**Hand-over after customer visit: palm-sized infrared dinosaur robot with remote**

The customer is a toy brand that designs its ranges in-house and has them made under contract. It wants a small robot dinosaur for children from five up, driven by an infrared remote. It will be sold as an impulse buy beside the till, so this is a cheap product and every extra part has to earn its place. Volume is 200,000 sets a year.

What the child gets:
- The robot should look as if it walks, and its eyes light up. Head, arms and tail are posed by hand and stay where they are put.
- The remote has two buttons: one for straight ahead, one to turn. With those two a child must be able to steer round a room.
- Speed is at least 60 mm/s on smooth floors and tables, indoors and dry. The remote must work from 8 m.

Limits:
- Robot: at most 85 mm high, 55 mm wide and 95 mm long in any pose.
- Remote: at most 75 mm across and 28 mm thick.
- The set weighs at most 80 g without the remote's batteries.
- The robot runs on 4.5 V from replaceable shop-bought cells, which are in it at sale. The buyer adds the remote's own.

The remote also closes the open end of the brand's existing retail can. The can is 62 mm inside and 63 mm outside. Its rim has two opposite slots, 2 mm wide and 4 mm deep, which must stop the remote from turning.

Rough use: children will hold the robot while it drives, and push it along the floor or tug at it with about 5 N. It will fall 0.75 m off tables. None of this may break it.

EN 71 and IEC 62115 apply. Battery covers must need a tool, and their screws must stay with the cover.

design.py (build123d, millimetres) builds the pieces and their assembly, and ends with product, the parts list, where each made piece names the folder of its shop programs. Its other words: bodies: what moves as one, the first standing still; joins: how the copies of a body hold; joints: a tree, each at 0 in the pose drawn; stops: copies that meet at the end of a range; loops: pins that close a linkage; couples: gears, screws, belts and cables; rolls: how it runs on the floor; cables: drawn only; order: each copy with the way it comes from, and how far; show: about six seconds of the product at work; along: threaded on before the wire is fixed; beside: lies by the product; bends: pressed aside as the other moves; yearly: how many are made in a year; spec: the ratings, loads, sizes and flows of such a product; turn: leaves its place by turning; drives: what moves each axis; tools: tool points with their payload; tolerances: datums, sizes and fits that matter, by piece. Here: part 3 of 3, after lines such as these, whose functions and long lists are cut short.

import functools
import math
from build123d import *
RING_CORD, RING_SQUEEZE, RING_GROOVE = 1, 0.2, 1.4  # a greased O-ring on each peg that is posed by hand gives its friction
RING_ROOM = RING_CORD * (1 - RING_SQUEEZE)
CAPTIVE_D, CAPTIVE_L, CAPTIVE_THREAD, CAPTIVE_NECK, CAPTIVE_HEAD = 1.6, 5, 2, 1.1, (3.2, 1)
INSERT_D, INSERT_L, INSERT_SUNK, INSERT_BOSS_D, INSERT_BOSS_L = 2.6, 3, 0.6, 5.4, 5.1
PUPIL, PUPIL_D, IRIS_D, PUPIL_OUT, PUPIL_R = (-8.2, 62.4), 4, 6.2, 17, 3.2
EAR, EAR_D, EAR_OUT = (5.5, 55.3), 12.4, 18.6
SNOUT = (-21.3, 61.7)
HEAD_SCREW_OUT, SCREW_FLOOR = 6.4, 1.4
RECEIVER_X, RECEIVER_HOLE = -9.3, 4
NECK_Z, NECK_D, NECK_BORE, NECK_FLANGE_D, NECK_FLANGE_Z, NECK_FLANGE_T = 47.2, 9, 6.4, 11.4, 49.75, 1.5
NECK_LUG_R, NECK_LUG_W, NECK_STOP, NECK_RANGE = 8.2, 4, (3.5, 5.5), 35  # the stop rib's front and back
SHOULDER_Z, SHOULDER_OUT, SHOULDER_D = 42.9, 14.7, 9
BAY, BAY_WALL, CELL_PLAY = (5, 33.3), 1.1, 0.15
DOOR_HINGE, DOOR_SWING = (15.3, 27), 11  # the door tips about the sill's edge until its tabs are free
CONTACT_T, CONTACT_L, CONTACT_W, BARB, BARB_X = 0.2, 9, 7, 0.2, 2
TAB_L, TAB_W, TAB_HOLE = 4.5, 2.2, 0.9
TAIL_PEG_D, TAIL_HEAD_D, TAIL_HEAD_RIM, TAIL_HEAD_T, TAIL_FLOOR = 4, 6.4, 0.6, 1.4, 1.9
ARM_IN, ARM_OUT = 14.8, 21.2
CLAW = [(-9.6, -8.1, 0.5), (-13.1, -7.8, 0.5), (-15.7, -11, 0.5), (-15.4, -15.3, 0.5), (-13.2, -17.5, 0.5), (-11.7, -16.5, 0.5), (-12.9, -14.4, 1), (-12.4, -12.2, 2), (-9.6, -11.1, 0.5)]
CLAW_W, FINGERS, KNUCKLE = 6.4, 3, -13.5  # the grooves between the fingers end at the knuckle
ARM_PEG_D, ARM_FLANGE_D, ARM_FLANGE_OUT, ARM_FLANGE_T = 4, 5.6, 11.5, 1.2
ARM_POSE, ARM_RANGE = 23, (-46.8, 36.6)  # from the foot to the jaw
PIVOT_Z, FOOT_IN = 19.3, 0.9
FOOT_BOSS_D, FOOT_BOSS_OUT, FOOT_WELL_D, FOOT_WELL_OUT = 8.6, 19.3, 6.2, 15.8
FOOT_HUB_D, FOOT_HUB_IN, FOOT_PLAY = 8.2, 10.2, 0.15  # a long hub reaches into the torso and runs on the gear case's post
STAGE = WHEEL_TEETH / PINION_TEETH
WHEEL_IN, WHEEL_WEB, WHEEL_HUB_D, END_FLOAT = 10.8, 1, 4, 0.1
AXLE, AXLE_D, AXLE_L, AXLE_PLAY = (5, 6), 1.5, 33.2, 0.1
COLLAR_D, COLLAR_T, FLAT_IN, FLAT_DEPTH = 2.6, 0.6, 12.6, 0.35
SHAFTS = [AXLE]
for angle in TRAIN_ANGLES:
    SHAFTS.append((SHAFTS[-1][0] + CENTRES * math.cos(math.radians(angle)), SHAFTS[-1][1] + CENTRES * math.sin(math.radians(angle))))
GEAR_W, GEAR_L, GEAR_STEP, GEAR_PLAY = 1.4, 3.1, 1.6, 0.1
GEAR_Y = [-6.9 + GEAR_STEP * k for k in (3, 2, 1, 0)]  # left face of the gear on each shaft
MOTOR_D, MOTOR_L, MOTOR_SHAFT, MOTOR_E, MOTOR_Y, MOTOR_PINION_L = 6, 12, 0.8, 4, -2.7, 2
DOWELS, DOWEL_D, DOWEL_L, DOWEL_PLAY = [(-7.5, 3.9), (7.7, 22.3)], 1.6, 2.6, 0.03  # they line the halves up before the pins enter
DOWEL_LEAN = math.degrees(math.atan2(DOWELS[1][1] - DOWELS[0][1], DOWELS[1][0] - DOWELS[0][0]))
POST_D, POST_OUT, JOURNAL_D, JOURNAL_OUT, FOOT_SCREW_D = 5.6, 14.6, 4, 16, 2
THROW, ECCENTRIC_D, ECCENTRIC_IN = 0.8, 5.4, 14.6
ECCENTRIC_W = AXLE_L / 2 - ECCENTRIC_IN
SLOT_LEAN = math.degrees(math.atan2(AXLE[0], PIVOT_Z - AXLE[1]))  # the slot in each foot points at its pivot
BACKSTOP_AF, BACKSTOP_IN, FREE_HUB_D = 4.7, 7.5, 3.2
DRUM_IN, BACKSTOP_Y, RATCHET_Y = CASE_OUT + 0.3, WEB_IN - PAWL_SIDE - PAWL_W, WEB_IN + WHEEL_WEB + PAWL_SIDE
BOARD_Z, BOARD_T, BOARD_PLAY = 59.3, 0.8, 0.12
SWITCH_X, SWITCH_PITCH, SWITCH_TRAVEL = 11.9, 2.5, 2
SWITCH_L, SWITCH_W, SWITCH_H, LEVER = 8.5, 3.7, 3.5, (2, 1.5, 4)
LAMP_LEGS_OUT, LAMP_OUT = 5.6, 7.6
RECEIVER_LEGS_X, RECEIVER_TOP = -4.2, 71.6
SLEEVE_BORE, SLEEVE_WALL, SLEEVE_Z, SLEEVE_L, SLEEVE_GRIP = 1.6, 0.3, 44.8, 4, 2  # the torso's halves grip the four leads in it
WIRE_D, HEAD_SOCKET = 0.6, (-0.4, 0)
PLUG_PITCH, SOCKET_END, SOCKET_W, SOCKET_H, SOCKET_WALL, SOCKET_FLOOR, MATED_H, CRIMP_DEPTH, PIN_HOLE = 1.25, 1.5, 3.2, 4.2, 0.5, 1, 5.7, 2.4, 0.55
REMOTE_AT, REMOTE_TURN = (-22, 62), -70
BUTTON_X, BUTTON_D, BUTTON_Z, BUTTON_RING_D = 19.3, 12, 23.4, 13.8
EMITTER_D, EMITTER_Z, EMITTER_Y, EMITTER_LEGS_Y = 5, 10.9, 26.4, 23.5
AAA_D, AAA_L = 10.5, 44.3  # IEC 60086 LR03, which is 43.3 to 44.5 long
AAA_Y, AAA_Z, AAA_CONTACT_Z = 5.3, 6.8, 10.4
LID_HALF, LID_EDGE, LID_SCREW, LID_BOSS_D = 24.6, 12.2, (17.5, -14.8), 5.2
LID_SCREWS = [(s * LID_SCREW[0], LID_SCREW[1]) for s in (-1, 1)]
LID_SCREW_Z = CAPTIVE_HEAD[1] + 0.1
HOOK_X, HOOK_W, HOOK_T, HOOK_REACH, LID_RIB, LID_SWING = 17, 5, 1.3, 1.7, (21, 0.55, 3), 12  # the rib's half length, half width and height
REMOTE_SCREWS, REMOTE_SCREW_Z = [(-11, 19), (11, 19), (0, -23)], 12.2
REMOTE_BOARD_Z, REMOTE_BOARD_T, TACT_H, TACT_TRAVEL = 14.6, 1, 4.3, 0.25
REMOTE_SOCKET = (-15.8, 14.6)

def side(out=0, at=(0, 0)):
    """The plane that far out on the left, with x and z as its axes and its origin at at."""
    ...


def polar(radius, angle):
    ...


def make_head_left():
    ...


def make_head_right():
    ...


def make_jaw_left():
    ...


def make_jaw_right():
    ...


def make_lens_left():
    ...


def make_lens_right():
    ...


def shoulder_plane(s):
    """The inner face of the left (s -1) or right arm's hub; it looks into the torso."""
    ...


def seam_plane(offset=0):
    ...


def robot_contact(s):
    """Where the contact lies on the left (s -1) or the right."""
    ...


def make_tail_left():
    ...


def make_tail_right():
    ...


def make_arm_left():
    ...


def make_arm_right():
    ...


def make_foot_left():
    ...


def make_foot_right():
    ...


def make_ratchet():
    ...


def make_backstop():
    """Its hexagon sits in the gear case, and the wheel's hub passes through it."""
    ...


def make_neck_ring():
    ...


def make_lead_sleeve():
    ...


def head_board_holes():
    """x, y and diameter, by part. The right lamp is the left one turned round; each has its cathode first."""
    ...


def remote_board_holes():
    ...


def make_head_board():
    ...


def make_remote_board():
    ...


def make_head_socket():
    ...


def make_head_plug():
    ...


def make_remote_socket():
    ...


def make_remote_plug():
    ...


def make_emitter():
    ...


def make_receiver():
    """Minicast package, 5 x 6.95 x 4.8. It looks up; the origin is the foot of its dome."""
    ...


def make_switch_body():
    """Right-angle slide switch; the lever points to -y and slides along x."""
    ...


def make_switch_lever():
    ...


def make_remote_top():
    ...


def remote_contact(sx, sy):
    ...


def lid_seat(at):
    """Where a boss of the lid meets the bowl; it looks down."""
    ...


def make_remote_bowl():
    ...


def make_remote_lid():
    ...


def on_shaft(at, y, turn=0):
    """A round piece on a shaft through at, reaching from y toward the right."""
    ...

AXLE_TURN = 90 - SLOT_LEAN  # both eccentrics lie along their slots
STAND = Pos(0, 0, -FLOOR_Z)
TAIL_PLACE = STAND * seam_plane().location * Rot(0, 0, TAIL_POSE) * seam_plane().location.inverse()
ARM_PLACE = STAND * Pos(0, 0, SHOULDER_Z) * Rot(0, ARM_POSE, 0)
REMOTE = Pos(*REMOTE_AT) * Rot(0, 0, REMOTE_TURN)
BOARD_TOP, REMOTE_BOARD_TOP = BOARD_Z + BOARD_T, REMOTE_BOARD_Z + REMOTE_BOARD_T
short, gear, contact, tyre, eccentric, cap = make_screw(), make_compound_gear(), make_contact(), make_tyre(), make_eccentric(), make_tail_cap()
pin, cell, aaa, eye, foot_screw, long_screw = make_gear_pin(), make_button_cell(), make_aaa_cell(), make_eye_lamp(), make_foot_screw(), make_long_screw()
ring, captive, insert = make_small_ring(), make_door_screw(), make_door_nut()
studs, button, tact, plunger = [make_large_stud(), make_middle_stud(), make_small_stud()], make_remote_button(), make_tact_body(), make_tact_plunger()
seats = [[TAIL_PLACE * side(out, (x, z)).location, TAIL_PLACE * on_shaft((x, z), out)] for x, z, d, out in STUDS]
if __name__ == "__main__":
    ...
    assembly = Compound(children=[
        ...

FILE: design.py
        STAND * on_shaft(AXLE, RATCHET_Y, AXLE_TURN) * make_ratchet(),  # Ratchet-1
        STAND * on_shaft(AXLE, BACKSTOP_Y) * make_backstop(),  # Backstop-1
        *[STAND * place * tyre for place in (side(WHEEL_IN, AXLE).location, on_shaft(AXLE, WHEEL_IN))],  # Tyre
        STAND * side(ECCENTRIC_IN, AXLE).location * Rot(0, 0, 180 - AXLE_TURN) * eccentric,  # Eccentric-1
        STAND * on_shaft(AXLE, ECCENTRIC_IN, AXLE_TURN) * eccentric,  # Eccentric-2
        STAND * make_foot_left(),  # Foot left-1
        STAND * make_foot_right(),  # Foot right-1
        *[STAND * place * foot_screw for place in (side(JOURNAL_OUT, (0, PIVOT_Z)).location, on_shaft((0, PIVOT_Z), JOURNAL_OUT))],  # Foot screw
        ARM_PLACE * make_arm_left(),  # Arm left-1
        ARM_PLACE * make_arm_right(),  # Arm right-1
        *[STAND * plane.location * ring for plane in (shoulder_plane(-1).offset(RING_GROOVE / 2), shoulder_plane(1).offset(RING_GROOVE / 2), seam_plane(RING_ROOM / 2))],  # Small ring
        STAND * Pos(0, 0, NECK_Z + RING_GROOVE / 2 + 0.1) * make_neck_ring(),  # Neck ring-1
        TAIL_PLACE * make_tail_left(),  # Tail left-1
        TAIL_PLACE * make_tail_right(),  # Tail right-1
        *[place * studs[0] for place in seats[0]],  # Large stud
        *[place * studs[1] for place in seats[1]],  # Middle stud
        *[place * studs[2] for place in seats[2]],  # Small stud
        STAND * Pos(0, 0, SLEEVE_Z) * make_lead_sleeve(),  # Lead sleeve-1
        STAND * make_head_left(),  # Head left-1
        STAND * make_head_right(),  # Head right-1
        STAND * make_jaw_left(),  # Jaw left-1
        STAND * make_jaw_right(),  # Jaw right-1
        STAND * make_lens_left(),  # Lens left-1
        STAND * make_lens_right(),  # Lens right-1
        *[STAND * on_shaft(at, HEAD_SCREW_OUT) * short for at in (SNOUT, EAR)],  # Screw
        STAND * Pos(0, 0, BOARD_Z) * make_head_board(),  # Head board-1
        STAND * Pos(*HEAD_SOCKET, BOARD_Z) * Rot(0, 0, 90) * make_head_socket(),  # Head socket-1
        STAND * Pos(*HEAD_SOCKET, BOARD_Z) * Rot(0, 0, 90) * make_head_plug(),  # Head plug-1
        STAND * side(LAMP_OUT, PUPIL).location * eye,  # Left eye lamp-1
        STAND * on_shaft(PUPIL, LAMP_OUT, 180) * eye,  # Right eye lamp-1
        STAND * Pos(RECEIVER_X, 0, RECEIVER_TOP) * make_receiver(),  # Infrared receiver-1
        STAND * Pos(SWITCH_X, 0, BOARD_TOP) * Rot(0, 0, 90) * make_switch_body(),  # Power switch-1
        STAND * Pos(SWITCH_X, 0, BOARD_TOP) * Rot(0, 0, 90) * make_switch_lever(),  # Switch lever-1
        REMOTE * make_remote_bowl(),  # Remote bowl-1
        REMOTE * make_remote_top(),  # Remote top-1
        REMOTE * make_remote_lid(),  # Remote lid-1
        REMOTE * Pos(0, 0, REMOTE_BOARD_Z) * make_remote_board(),  # Remote board-1
        REMOTE * Pos(*REMOTE_SOCKET, REMOTE_BOARD_Z) * make_remote_socket(),  # Remote socket-1
        REMOTE * Pos(*REMOTE_SOCKET, REMOTE_BOARD_Z) * make_remote_plug(),  # Remote plug-1
        REMOTE * on_shaft((0, EMITTER_Z), EMITTER_Y) * make_emitter(),  # Infrared emitter-1
        REMOTE * Pos(-BUTTON_X, 0, REMOTE_BOARD_TOP) * Rot(0, 0, 90) * tact,  # Forward switch-1
        REMOTE * Pos(BUTTON_X, 0, REMOTE_BOARD_TOP) * Rot(0, 0, 90) * tact,  # Turn switch-1
        *[REMOTE * Pos(s * BUTTON_X, 0, REMOTE_BOARD_TOP) * plunger for s in (-1, 1)],  # Switch plunger
        *[REMOTE * Pos(s * BUTTON_X, 0, REMOTE_BOARD_TOP + TACT_H) * button for s in (-1, 1)],  # Remote button
        *[REMOTE * remote_contact(sx, sy).location * contact for sx in (-1, 1) for sy in (-1, 1)],  # Contact
        *[REMOTE * Pos(s * AAA_L / 2, s * AAA_Y, AAA_Z) * Rot(0, -s * 90, 0) * aaa for s in (-1, 1)],  # AAA cell
        *[REMOTE * Pos(x, y, LID_SCREW_Z) * Rot(180, 0, 0) * captive for x, y in LID_SCREWS],  # Door screw
        *[REMOTE * lid_seat(at).offset(-INSERT_SUNK).location * insert for at in LID_SCREWS],  # Door nut
        *[REMOTE * Pos(x, y, REMOTE_SCREW_Z) * Rot(180, 0, 0) * long_screw for x, y in REMOTE_SCREWS],  # Long screw
    ])

GREEN, BLACK, WHITE = "#27c41c plastic", "#24252b plastic", "white plastic"
MOTOR = "coreless motor 6 x 12, knurled shaft 0.8, 4.5 V, 30 ohm winding, 20000 rpm"
SLIDE = "slide switch SPDT, 8.5 x 3.7, 2 mm travel, lever 4, right angle"
TACT = "tactile switch 6 x 6 x 4.3, surface mount, 1.6 N"
LEFT, RIGHT, FRONT, BACK, UP, DOWN = [0, -1, 0], [0, 1, 0], [-1, 0, 0], [1, 0, 0], [0, 0, 1], [0, 0, -1]


def made(material, finish, *names, **more):
    return {name: {"folder": name.lower().replace(" ", "_"), "material": material, "finish": finish, **more} for name in names}


def copies(name, *numbers):
    return [f"{name}-{n}" for n in numbers]


def put(names, way=None, travel=25):
    return {"put": [names] if isinstance(names, str) else names, **({"from": list(way), "travel": travel} if way else {})}


def hinge(name, on, moves, at, axis=RIGHT, **more):
    return {"name": name, "type": "hinge", "on": on, "moves": moves, "at": list(at), "axis": list(axis), **more}


def in_robot(*point):
    return list((STAND * Pos(*point)).position)


def in_remote(*point):
    return list((REMOTE * Pos(*point)).position)


def spot(at, y=0):
    return in_robot(at[0], y, at[1])


def case_datums(d):
    """The face where the case's halves meet, then the flank of each dowel, or of its hole, which is d across."""
    dx, dz = polar(d / 2, DOWEL_LEAN + 90)
    return [[DOWELS[0][0] - DOWEL_D, 0, DOWELS[0][1] - DOWEL_D / 2], *[[x + dx, DOWEL_L / 2, z + dz] for x, z in DOWELS]]


def remote_way(*way):
    return list((Rot(0, 0, REMOTE_TURN) * Pos(*way)).position)


def wire(colour, *points, place=STAND):
    """A lead of 32 AWG through points (body, x, y, z), and on in the way given with each."""
    turn = Location((0, 0, 0), place.orientation)
    return {"d": WIRE_D, "finish": colour + " plastic", "through": [[body, list((place * Pos(*at)).position), list((turn * Pos(*way)).position.normalized())] for body, at, way in points]}


def up_the_neck(lead):
    """Through the sleeve, and on to that lead's way in the head's plug."""
    x, y = polar(0.45, (-45, -135, 135, 45)[lead])
    pin = head_board_holes()["socket"][lead][:2]
    return [("torso", (x, y, SLEEVE_Z - 0.3), UP), ("torso", (x, y, SLEEVE_Z + SLEEVE_L + 0.2), UP),
            *[("head", (*pin, BOARD_Z - MATED_H + depth), UP) for depth in (0, CRIMP_DEPTH)]]


def to_the_remote_plug(lead):
    """Down beside the cell bay, in a loop that lets the plug reach the board while the remote is open."""
    x, y, _ = remote_board_holes()["socket"][lead]
    bottom = REMOTE_BOARD_Z - MATED_H
    return [("torso", (-23.8 - 0.8 * lead, 12.4, 12.6), (0.2, 1, -1)), ("torso", (-22 - 0.6 * lead, 15, 8), DOWN), ("torso", (-19.2, y, 5.4 - 0.8 * lead), BACK),
            *[("torso", (x, y, bottom + depth), UP) for depth in (0, CRIMP_DEPTH)]]


TAB_X = robot_contact(1).origin.X - TAB_L + TAB_W / 2
TAB_Y, REMOTE_TAB_X, REMOTE_TAB_Z = robot_contact(1).origin.Y - CONTACT_T / 2, remote_contact(1, 1).origin.X - CONTACT_T / 2, AAA_CONTACT_Z + TAB_L - TAB_W / 2
MOTOR_END = MOTOR_Y + MOTOR_L - 0.4
SLOT_WAY = [-math.sin(math.radians(SLOT_LEAN)), 0, math.cos(math.radians(SLOT_LEAN))]
FOOT_SWING = math.degrees(math.asin(THROW / math.hypot(AXLE[0], PIVOT_Z - AXLE[1]))) + 0.1
STUD_COPIES = [f"{size} stud-{n}" for n in (1, 2) for size in ("Large", "Middle", "Small")]

product = {
    "name": "Infrared dinosaur robot with remote",
    "yearly": 200000,
    "pieces": {
        **made("ABS", GREEN, "Torso rear", "Torso front", "Battery door", "Head left", "Head right", "Foot left", "Foot right", "Tail left", "Tail right",
               "Remote bowl", "Remote top", "Remote lid", "Remote button"),
        **made("ABS", BLACK, "Jaw left", "Jaw right", "Arm left", "Arm right", "Tail cap", "Large stud", "Middle stud", "Small stud"),
        **made("acetal (POM)", BLACK, "Case left", "Case right"),
        **made("PS", "clear #0a5cc8 plastic", "Lens left", "Lens right"),
        **made("PA6", WHITE, "Motor pinion", "Compound gear"),
        **made("PA6", WHITE, "Ratchet", "Backstop", flexible=True),
        **made("acetal (POM)", WHITE, "Output gear", "Fixed wheel", "Ratchet wheel", "Eccentric"),
        **made("TPE", "black rubber", "Tyre"),
        **made("bolt steel 23MnB4", "nickel", "Axle"),
        **made("stainless spring steel 301", "nickel", "Contact", flexible=True),
        **made("FR4", "green plastic", "Head board", "Remote board"),
        "Gear pin": {"bought": "ISO2338 1x12"},
        "Screw": {"bought": "TAPPING 1.7x6"},
        "Long screw": {"bought": "TAPPING 1.7x8"},
        "Door screw": {"bought": "captive pan-head screw M1.6 x 5, neck 1.1, thread 2 long, cross recess", "material": "steel", "finish": "nickel", "grams": 0.1,
                       "threads": [{"male": True, "d": CAPTIVE_D, "pitch": 0.35, "from": [0, 0, CAPTIVE_THREAD - CAPTIVE_L], "to": [0, 0, -CAPTIVE_L]}]},
        "Small ring": {"bought": "ORING 4x1"},
        "Neck ring": {"bought": "ORING 9x1"},
        "Door nut": {"bought": "INSERT M1.6x3"},
        "Foot screw": {"bought": "washer-head screw for plastics 2 x 6, cross recess", "material": "steel", "finish": "nickel", "grams": 0.25,
                       "threads": [{"male": True, "d": FOOT_SCREW_D, "pitch": -0.8, "from": [0, 0, 0], "to": [0, 0, -6]}]},
        "Motor can": {"bought": MOTOR, "material": "steel, nickel plated", "finish": "nickel", "grams": 1.33},
        "Motor shaft": {"bought": MOTOR, "material": "stainless steel", "finish": "steel", "grams": 0.07},
        "Button cell": {"bought": "alkaline button cell LR44, 1.5 V, 0.12 Ah", "material": "steel", "finish": "nickel", "grams": 1.95},
        "Lead sleeve": {"bought": "silicone sleeve 1.6 x 0.3, cut to 4", "material": "silicone", "finish": "black rubber", "grams": 0.01},
        "AAA cell": {"bought": "CELL AAA"},
        **{f"{unit} {part}": {"bought": f"wire-to-board {kind}, {ways} way, 1.25 pitch, keyed, 1 A", "material": "pa6", "finish": WHITE, "grams": 0.02 * ways}
           for unit, ways in (("Head", 4), ("Remote", 2)) for part, kind in (("socket", "socket"), ("plug", "crimp plug"))},
        **{name: {"bought": "LED 3 mm blue, 20 mA, legs bent", "material": "epoxy", "finish": "clear", "grams": 0.12} for name in ("Left eye lamp", "Right eye lamp")},
        "Infrared emitter": {"bought": "infrared LED 5 mm, 940 nm, legs bent", "material": "epoxy", "finish": "clear", "grams": 0.3},
        "Infrared receiver": {"bought": "infrared receiver 38 kHz, 2.5 to 5.5 V, legs bent", "material": "epoxy", "finish": BLACK, "grams": 0.35},
        "Power switch": {"bought": SLIDE, "material": "zinc steel", "finish": "zinc steel", "grams": 0.24},
        "Switch lever": {"bought": SLIDE, "material": "pom", "finish": BLACK, "grams": 0.04},
        **{name: {"bought": TACT, "material": "pa6", "finish": BLACK, "grams": 0.25} for name in ("Forward switch", "Turn switch")},
        "Switch plunger": {"bought": TACT, "material": "pom", "finish": "grey plastic", "grams": 0.03},
    },
    "bodies": {
        "torso": ["Torso rear-1"],
        "axle": ["Axle-1", "Output gear-1", "Fixed wheel-1", "Tyre-1", "Ratchet-1", "Eccentric-1", "Eccentric-2"],
        "ratchet wheel": ["Ratchet wheel-1", "Tyre-2"],
        **{f"gear {k}": [f"Compound gear-{k}"] for k in (1, 2, 3)},
        "rotor": ["Motor shaft-1", "Motor pinion-1"],
        "left foot": ["Foot left-1"], "right foot": ["Foot right-1"],
        "left arm": ["Arm left-1"], "right arm": ["Arm right-1"],
        "tail": ["Tail left-1", "Tail right-1", *STUD_COPIES],
        "head": ["Head left-1", "Head right-1", "Jaw left-1", "Jaw right-1", "Lens left-1", "Lens right-1", "Screw-5", "Screw-6", "Head board-1",
                 "Head socket-1", "Head plug-1", "Left eye lamp-1", "Right eye lamp-1", "Infrared receiver-1", "Power switch-1"],
        "switch lever": ["Switch lever-1"],
        "forward button": ["Remote button-1", "Switch plunger-1"], "turn button": ["Remote button-2", "Switch plunger-2"],
    },
    "joins": [
        *[[name, "Axle-1", "press"] for name in ("Output gear-1", "Fixed wheel-1", "Ratchet-1", "Eccentric-1", "Eccentric-2")],
        ["Motor pinion-1", "Motor shaft-1", "press"], ["Motor can-1", "Case right-1", "press"],
        *[[name, "Case right-1", "press"] for name in copies("Gear pin", 1, 2, 3)],
        *[[f"Door nut-{n}", "Torso rear-1" if n == 1 else "Remote bowl-1", "press"] for n in (1, 2, 3)],  # knurled, and pressed in hot
        *[[f"{unit} plug-1", f"{unit} socket-1", "press"] for unit in ("Head", "Remote")],
        ["Tyre-1", "Fixed wheel-1", "press"], ["Tyre-2", "Ratchet wheel-1", "press"],
        *[[f"Contact-{n}", "Torso rear-1" if n < 3 else "Remote bowl-1", "press"] for n in range(1, 7)],  # by their barbs
        *[[f"{part} {hand}-1", f"Head {hand}-1", "glue"] for part in ("Jaw", "Lens") for hand in ("left", "right")],
        ["Tail left-1", "Tail right-1", "glue"],
        *[[name, "Tail left-1" if name.endswith("1") else "Tail right-1", "glue"] for name in STUD_COPIES],
        *[[name, "Torso rear-1", "glue"] for name in copies("Tail cap", 1, 2)],
        *[[name, "Head board-1", "solder"] for name in ("Left eye lamp-1", "Right eye lamp-1", "Infrared receiver-1", "Power switch-1", "Head socket-1")],
        *[[name, "Remote board-1", "solder"] for name in ("Infrared emitter-1", "Forward switch-1", "Turn switch-1", "Remote socket-1")],
        *[[f"Remote button-{n}", f"Switch plunger-{n}", "rests"] for n in (1, 2)],
    ],
    "joints": [
        hinge("axle", "torso", "axle", spot(AXLE)),
        # The pawls let this wheel turn only forward on the axle, and only forward on the case
        hinge("ratchet wheel", "axle", "ratchet wheel", spot(AXLE, (BACKSTOP_IN + FLAT_IN) / 2)),
        *[hinge(f"gear {k}", "torso", f"gear {k}", spot(SHAFTS[k], GEAR_Y[k] + GEAR_L / 2)) for k in (1, 2, 3)],
        hinge("rotor", "torso", "rotor", spot(SHAFTS[4], MOTOR_Y)),
        *[hinge(f"{hand} foot", "torso", f"{hand} foot", in_robot(0, s * (FOOT_HUB_IN + FOOT_WELL_OUT) / 2, PIVOT_Z), range=[-FOOT_SWING, FOOT_SWING])
          for hand, s in (("left", -1), ("right", 1))],
        *[hinge(f"{hand} shoulder", "torso", f"{hand} arm", in_robot(0, s * (ARM_IN + ARM_FLANGE_OUT) / 2, SHOULDER_Z), range=list(ARM_RANGE),
                holds_by=[f"Arm {hand}-1", f"Small ring-{n}"]) for n, hand, s in ((1, "left", -1), (2, "right", 1))],
        hinge("tail", "torso", "tail", in_robot(*seam_plane(TAIL_FLOOR / 2).origin), seam_plane().z_dir, holds_by=["Tail left-1", "Small ring-3"]),
        hinge("neck", "torso", "head", in_robot(0, 0, NECK_Z + 1), UP, range=[-NECK_RANGE, NECK_RANGE], holds_by=["Head left-1", "Neck ring-1"]),
        {"name": "power switch", "type": "slide", "on": "head", "moves": "switch lever", "at": in_robot(SWITCH_X + 1.3, 0, BOARD_TOP + SWITCH_W / 2),
         "axis": RIGHT, "range": [0, SWITCH_TRAVEL]},
        *[{"name": name, "type": "slide", "on": "torso", "moves": name, "at": in_remote(s * BUTTON_X, 0, REMOTE_BOARD_TOP + TACT_H), "axis": DOWN, "range": [0, TACT_TRAVEL]}
          for name, s in (("forward button", -1), ("turn button", 1))],
    ],
    "stops": [
        {"joint": "neck", "at": -NECK_RANGE, "between": ["Head right-1", "Torso rear-1"]}, {"joint": "neck", "at": NECK_RANGE, "between": ["Head left-1", "Torso rear-1"]},
        *[{"joint": f"{hand} shoulder", "at": at, "between": [f"Arm {hand}-1", f"{part} {hand}-1"]} for hand in ("left", "right") for at, part in zip(ARM_RANGE, ("Foot", "Jaw"))],
    ],
    "couples": [
        {"follows": "gear 1", "drive": "axle", "ratio": -STAGE, "between": ["Compound gear-1", "Output gear-1"]},
        {"follows": "gear 2", "drive": "gear 1", "ratio": -STAGE, "between": ["Compound gear-2", "Compound gear-1"]},
        {"follows": "gear 3", "drive": "gear 2", "ratio": -STAGE, "between": ["Compound gear-3", "Compound gear-2"]},
        {"follows": "rotor", "drive": "gear 3", "ratio": -STAGE, "between": ["Motor pinion-1", "Compound gear-3"]},
    ],
    "loops": [{"between": [f"{hand} foot", "axle"], "type": "slot", "axis": RIGHT, "along": SLOT_WAY,
               "at": in_robot(AXLE[0] - s * THROW * SLOT_WAY[0], s * (ECCENTRIC_IN + ECCENTRIC_W / 2), AXLE[1] - s * THROW * SLOT_WAY[2])}
              for hand, s in (("left", -1), ("right", 1))],
    "bends": [["Ratchet-1", "Ratchet wheel-1"], ["Backstop-1", "Ratchet wheel-1"]],
    # 15000 rpm at the motor is 100 rpm at the axle, 73 mm a second. At stall the cells sag to 0.09 A: 0.18 mN m x 150 x 0.6 is 16 mN m
    "drives": [{"joint": "axle", "by": ["Motor can-1", "Motor shaft-1"], "rated": 0.003, "peak": 0.016, "speed": 600}],
    "tools": [{"on": f"Arm {hand}-1", "at": list((ARM_PLACE * Pos(CLAW[4][0], s * (ARM_IN + CLAW_W / 2), CLAW[4][1])).position), "payload_kg": 0}
              for hand, s in (("left", -1), ("right", 1))],
    "rolls": {"along": FRONT, "wheels": [["axle", "Tyre-1"], ["axle", "Tyre-2"]], "driven_by": "axle"},
    "beside": ["Remote bowl-1"],  # with all that is in and on the bowl
    # Robot, 4.5 V from three LR44 cells, 0.09 A at stall: red and black leads from the contacts up the neck to the head board's plug.
    # The cells' own resistance keeps a short to about 0.5 A, so it has no fuse; a diode guards against cells put in backward.
    # The power switch breaks the plus side of everything, and is the stop. The bridge on the board drives the motor by the blue and white leads.
    # When the toy is pushed along, a 5.1 V zener diode takes what the motor generates: 0.03 A until the tyre skids under 5 N of a hand.
    # The receiver (4.5 V through 100 ohm, 0.5 mA) and the eye lamps (2 mA each) are soldered to that board.
    # Remote, 3 V from two AAA cells, 0.06 A in bursts: red and black leads to its board's plug, and a link between the cells. Fuse, diode, switches and emitter are on the board.
    # Each plug comes with its leads crimped in. Their other ends are soldered to the contacts and the motor before the shells close.
    "cables": [
        wire("red", ("torso", (TAB_X, -TAB_Y, BAY[1]), UP), ("torso", (TAB_X - 0.4, -6.5, 40), (0.1, 1, 1)), *up_the_neck(0)),
        wire("black", ("torso", (TAB_X, TAB_Y, BAY[1]), UP), ("torso", (TAB_X - 0.4, 6.5, 40), (0.1, -1, 1)), *up_the_neck(3)),
        *[wire(colour, ("torso", (SHAFTS[4][0] + dx, MOTOR_END, SHAFTS[4][1] + 0.8), RIGHT), ("torso", (SHAFTS[4][0] + dx - 0.6, MOTOR_END + 2.2, SHAFTS[4][1] + 4), UP),
               ("torso", (x, 9.4, 34.5), (0, -0.5, 1)), ("torso", (x + 1.5, 3.5, 39.5), (0.7, -1, 0.8)), *up_the_neck(lead))
          for colour, dx, x, lead in (("blue", -0.4, -5.9, 1), ("white", 0.8, -5, 2))],
        wire("red", ("torso", (-REMOTE_TAB_X, AAA_Y, REMOTE_TAB_Z), RIGHT), *to_the_remote_plug(0), place=REMOTE),
        wire("black", ("torso", (-REMOTE_TAB_X, -AAA_Y, REMOTE_TAB_Z), FRONT), ("torso", (-26.4, -2, REMOTE_TAB_Z), RIGHT), ("torso", (-26.2, 7, REMOTE_TAB_Z), RIGHT),
             *to_the_remote_plug(1), place=REMOTE),
        wire("yellow", ("torso", (REMOTE_TAB_X, -AAA_Y, REMOTE_TAB_Z), RIGHT), ("torso", (REMOTE_TAB_X, AAA_Y, REMOTE_TAB_Z), RIGHT), place=REMOTE),
    ],
    "order": [
        {"group": "motor", "steps": [put(["Motor can-1", "Motor shaft-1"]), put("Motor pinion-1", LEFT, 6)]},
        {"group": "axle", "steps": [put("Axle-1"), put("Output gear-1", LEFT)]},
        {"group": "left wheel", "steps": [put("Fixed wheel-1"), put("Tyre-1", LEFT, 6)]},
        {"group": "right wheel", "steps": [put("Ratchet wheel-1"), put("Tyre-2", RIGHT, 6)]},
        {"group": "drive", "steps": [
            put("Case right-1"), put(copies("Gear pin", 1, 2, 3), LEFT), put("@axle", LEFT, 40), *[put(name, LEFT) for name in copies("Compound gear", 1, 2, 3)],
            put("@motor", RIGHT), put("Case left-1", LEFT), put(copies("Screw", 3, 4), RIGHT), put("Backstop-1", RIGHT), put("@right wheel", RIGHT),
            put("Ratchet-1", RIGHT), put("@left wheel", LEFT), put("Eccentric-1", LEFT), put("Eccentric-2", RIGHT)]},
        {"group": "head board", "steps": [put("Head board-1"), put(["Power switch-1", "Switch lever-1"], UP), put(["Left eye lamp-1", "Right eye lamp-1"], UP),
                                          put("Infrared receiver-1", UP), put("Head socket-1", DOWN)]},
        {"group": "left head", "steps": [put("Head left-1"), put("Lens left-1", RIGHT), put("Jaw left-1", LEFT)]},
        {"group": "right head", "steps": [put("Head right-1"), put("Lens right-1", LEFT), put("Jaw right-1", RIGHT)]},
        {"group": "left arm", "steps": [put("Arm left-1"), put("Small ring-1", RIGHT, 6)]},
        {"group": "right arm", "steps": [put("Arm right-1"), put("Small ring-2", LEFT, 6)]},
        put("Torso rear-1"), put("Door nut-1", BACK), put(copies("Contact", 1, 2), BACK), put("@drive", FRONT, 50), put("@left arm", FRONT), put("@right arm", FRONT),
        put("Lead sleeve-1", FRONT),  # slipped over the four leads first
        put("Torso front-1", FRONT, 35), put(copies("Screw", 1, 2), BACK),
        put("Head plug-1", UP),  # it stands on its leads, which the neck now grips
        put("Neck ring-1", UP, 15), put("@head board", UP), put("@left head", LEFT, 35), put("@right head", RIGHT, 35), put(copies("Screw", 5, 6), RIGHT),
        put("Foot left-1", LEFT), put("Foot right-1", RIGHT), put("Foot screw-1", LEFT), put("Foot screw-2", RIGHT), put("Tail cap-1", LEFT), put("Tail cap-2", RIGHT),
        put("Small ring-3", seam_plane().z_dir, 6), put("Tail left-1", RIGHT), put("Tail right-1", LEFT), put(STUD_COPIES[:3], RIGHT), put(STUD_COPIES[3:], LEFT),
        *[{"put": [name], "path": [[10.5, 0, 0], [18, 0, 20]]} for name in copies("Button cell", 1, 3, 2)],
        {"put": ["Battery door-1"], "turn": {"at": spot(DOOR_HINGE), "axis": RIGHT, "angle": DOOR_SWING}, "path": [[2.4, 0, 0], [16, 0, 22]]}, put("Door screw-1", BACK, 12),
        {"group": "remote board", "steps": [put("Remote board-1"), put(["Forward switch-1", "Switch plunger-1"], UP), put(["Turn switch-1", "Switch plunger-2"], UP),
                                            put("Infrared emitter-1", DOWN), put("Remote socket-1", DOWN)]},
        {"group": "bowl", "steps": [put("Remote bowl-1"), put(copies("Door nut", 2, 3), DOWN), put(copies("Contact", 3, 4, 5, 6), DOWN)]},

        {"group": "remote", "steps": [
            put("Remote top-1"), put(copies("Remote button", 1, 2), DOWN), put("@remote board", DOWN), put("Remote plug-1", DOWN), put("@bowl", DOWN),
            put(copies("Long screw", 1, 2, 3), DOWN), put(copies("AAA cell", 1, 2), DOWN),
            {"put": ["Remote lid-1"], "turn": {"at": in_remote(0, LID_EDGE, 0), "axis": remote_way(*BACK), "angle": LID_SWING}, "path": [remote_way(0, -2.4, -0.5), [0, 0, -20]]},
            put(copies("Door screw", 2, 3), DOWN)]},
        put("@remote", UP, 40),
    ],
    "show": [
        {"move": {"power switch": SWITCH_TRAVEL}, "seconds": 0.4}, {"light": True, "seconds": 0.3},
        {"move": {"tail": 180, "neck": 30, "left shoulder": 35, "right shoulder": -35}, "seconds": 1.2},
        {"move": {"forward button": TACT_TRAVEL}, "seconds": 0.2}, {"move": {"axle": -720}, "seconds": 1.6, "steady": True},
        {"move": {"forward button": 0, "tail": 0, "neck": -30, "left shoulder": -35, "right shoulder": 35}, "seconds": 1.2},
        {"move": {"turn button": TACT_TRAVEL, "axle": -360, "ratchet wheel": -360, "neck": 0, "left shoulder": 0, "right shoulder": 0}, "seconds": 1.1},
    ],
    "tolerances": {"Case left": {"datums": case_datums(DOWEL_D)}, "Case right": {"datums": case_datums(DOWEL_D + DOWEL_PLAY)}},
    "spec": {"grams": 68, "volts": 4.5, "loads": [{"joint": "axle", "newton_metres": 0.016}]},
}
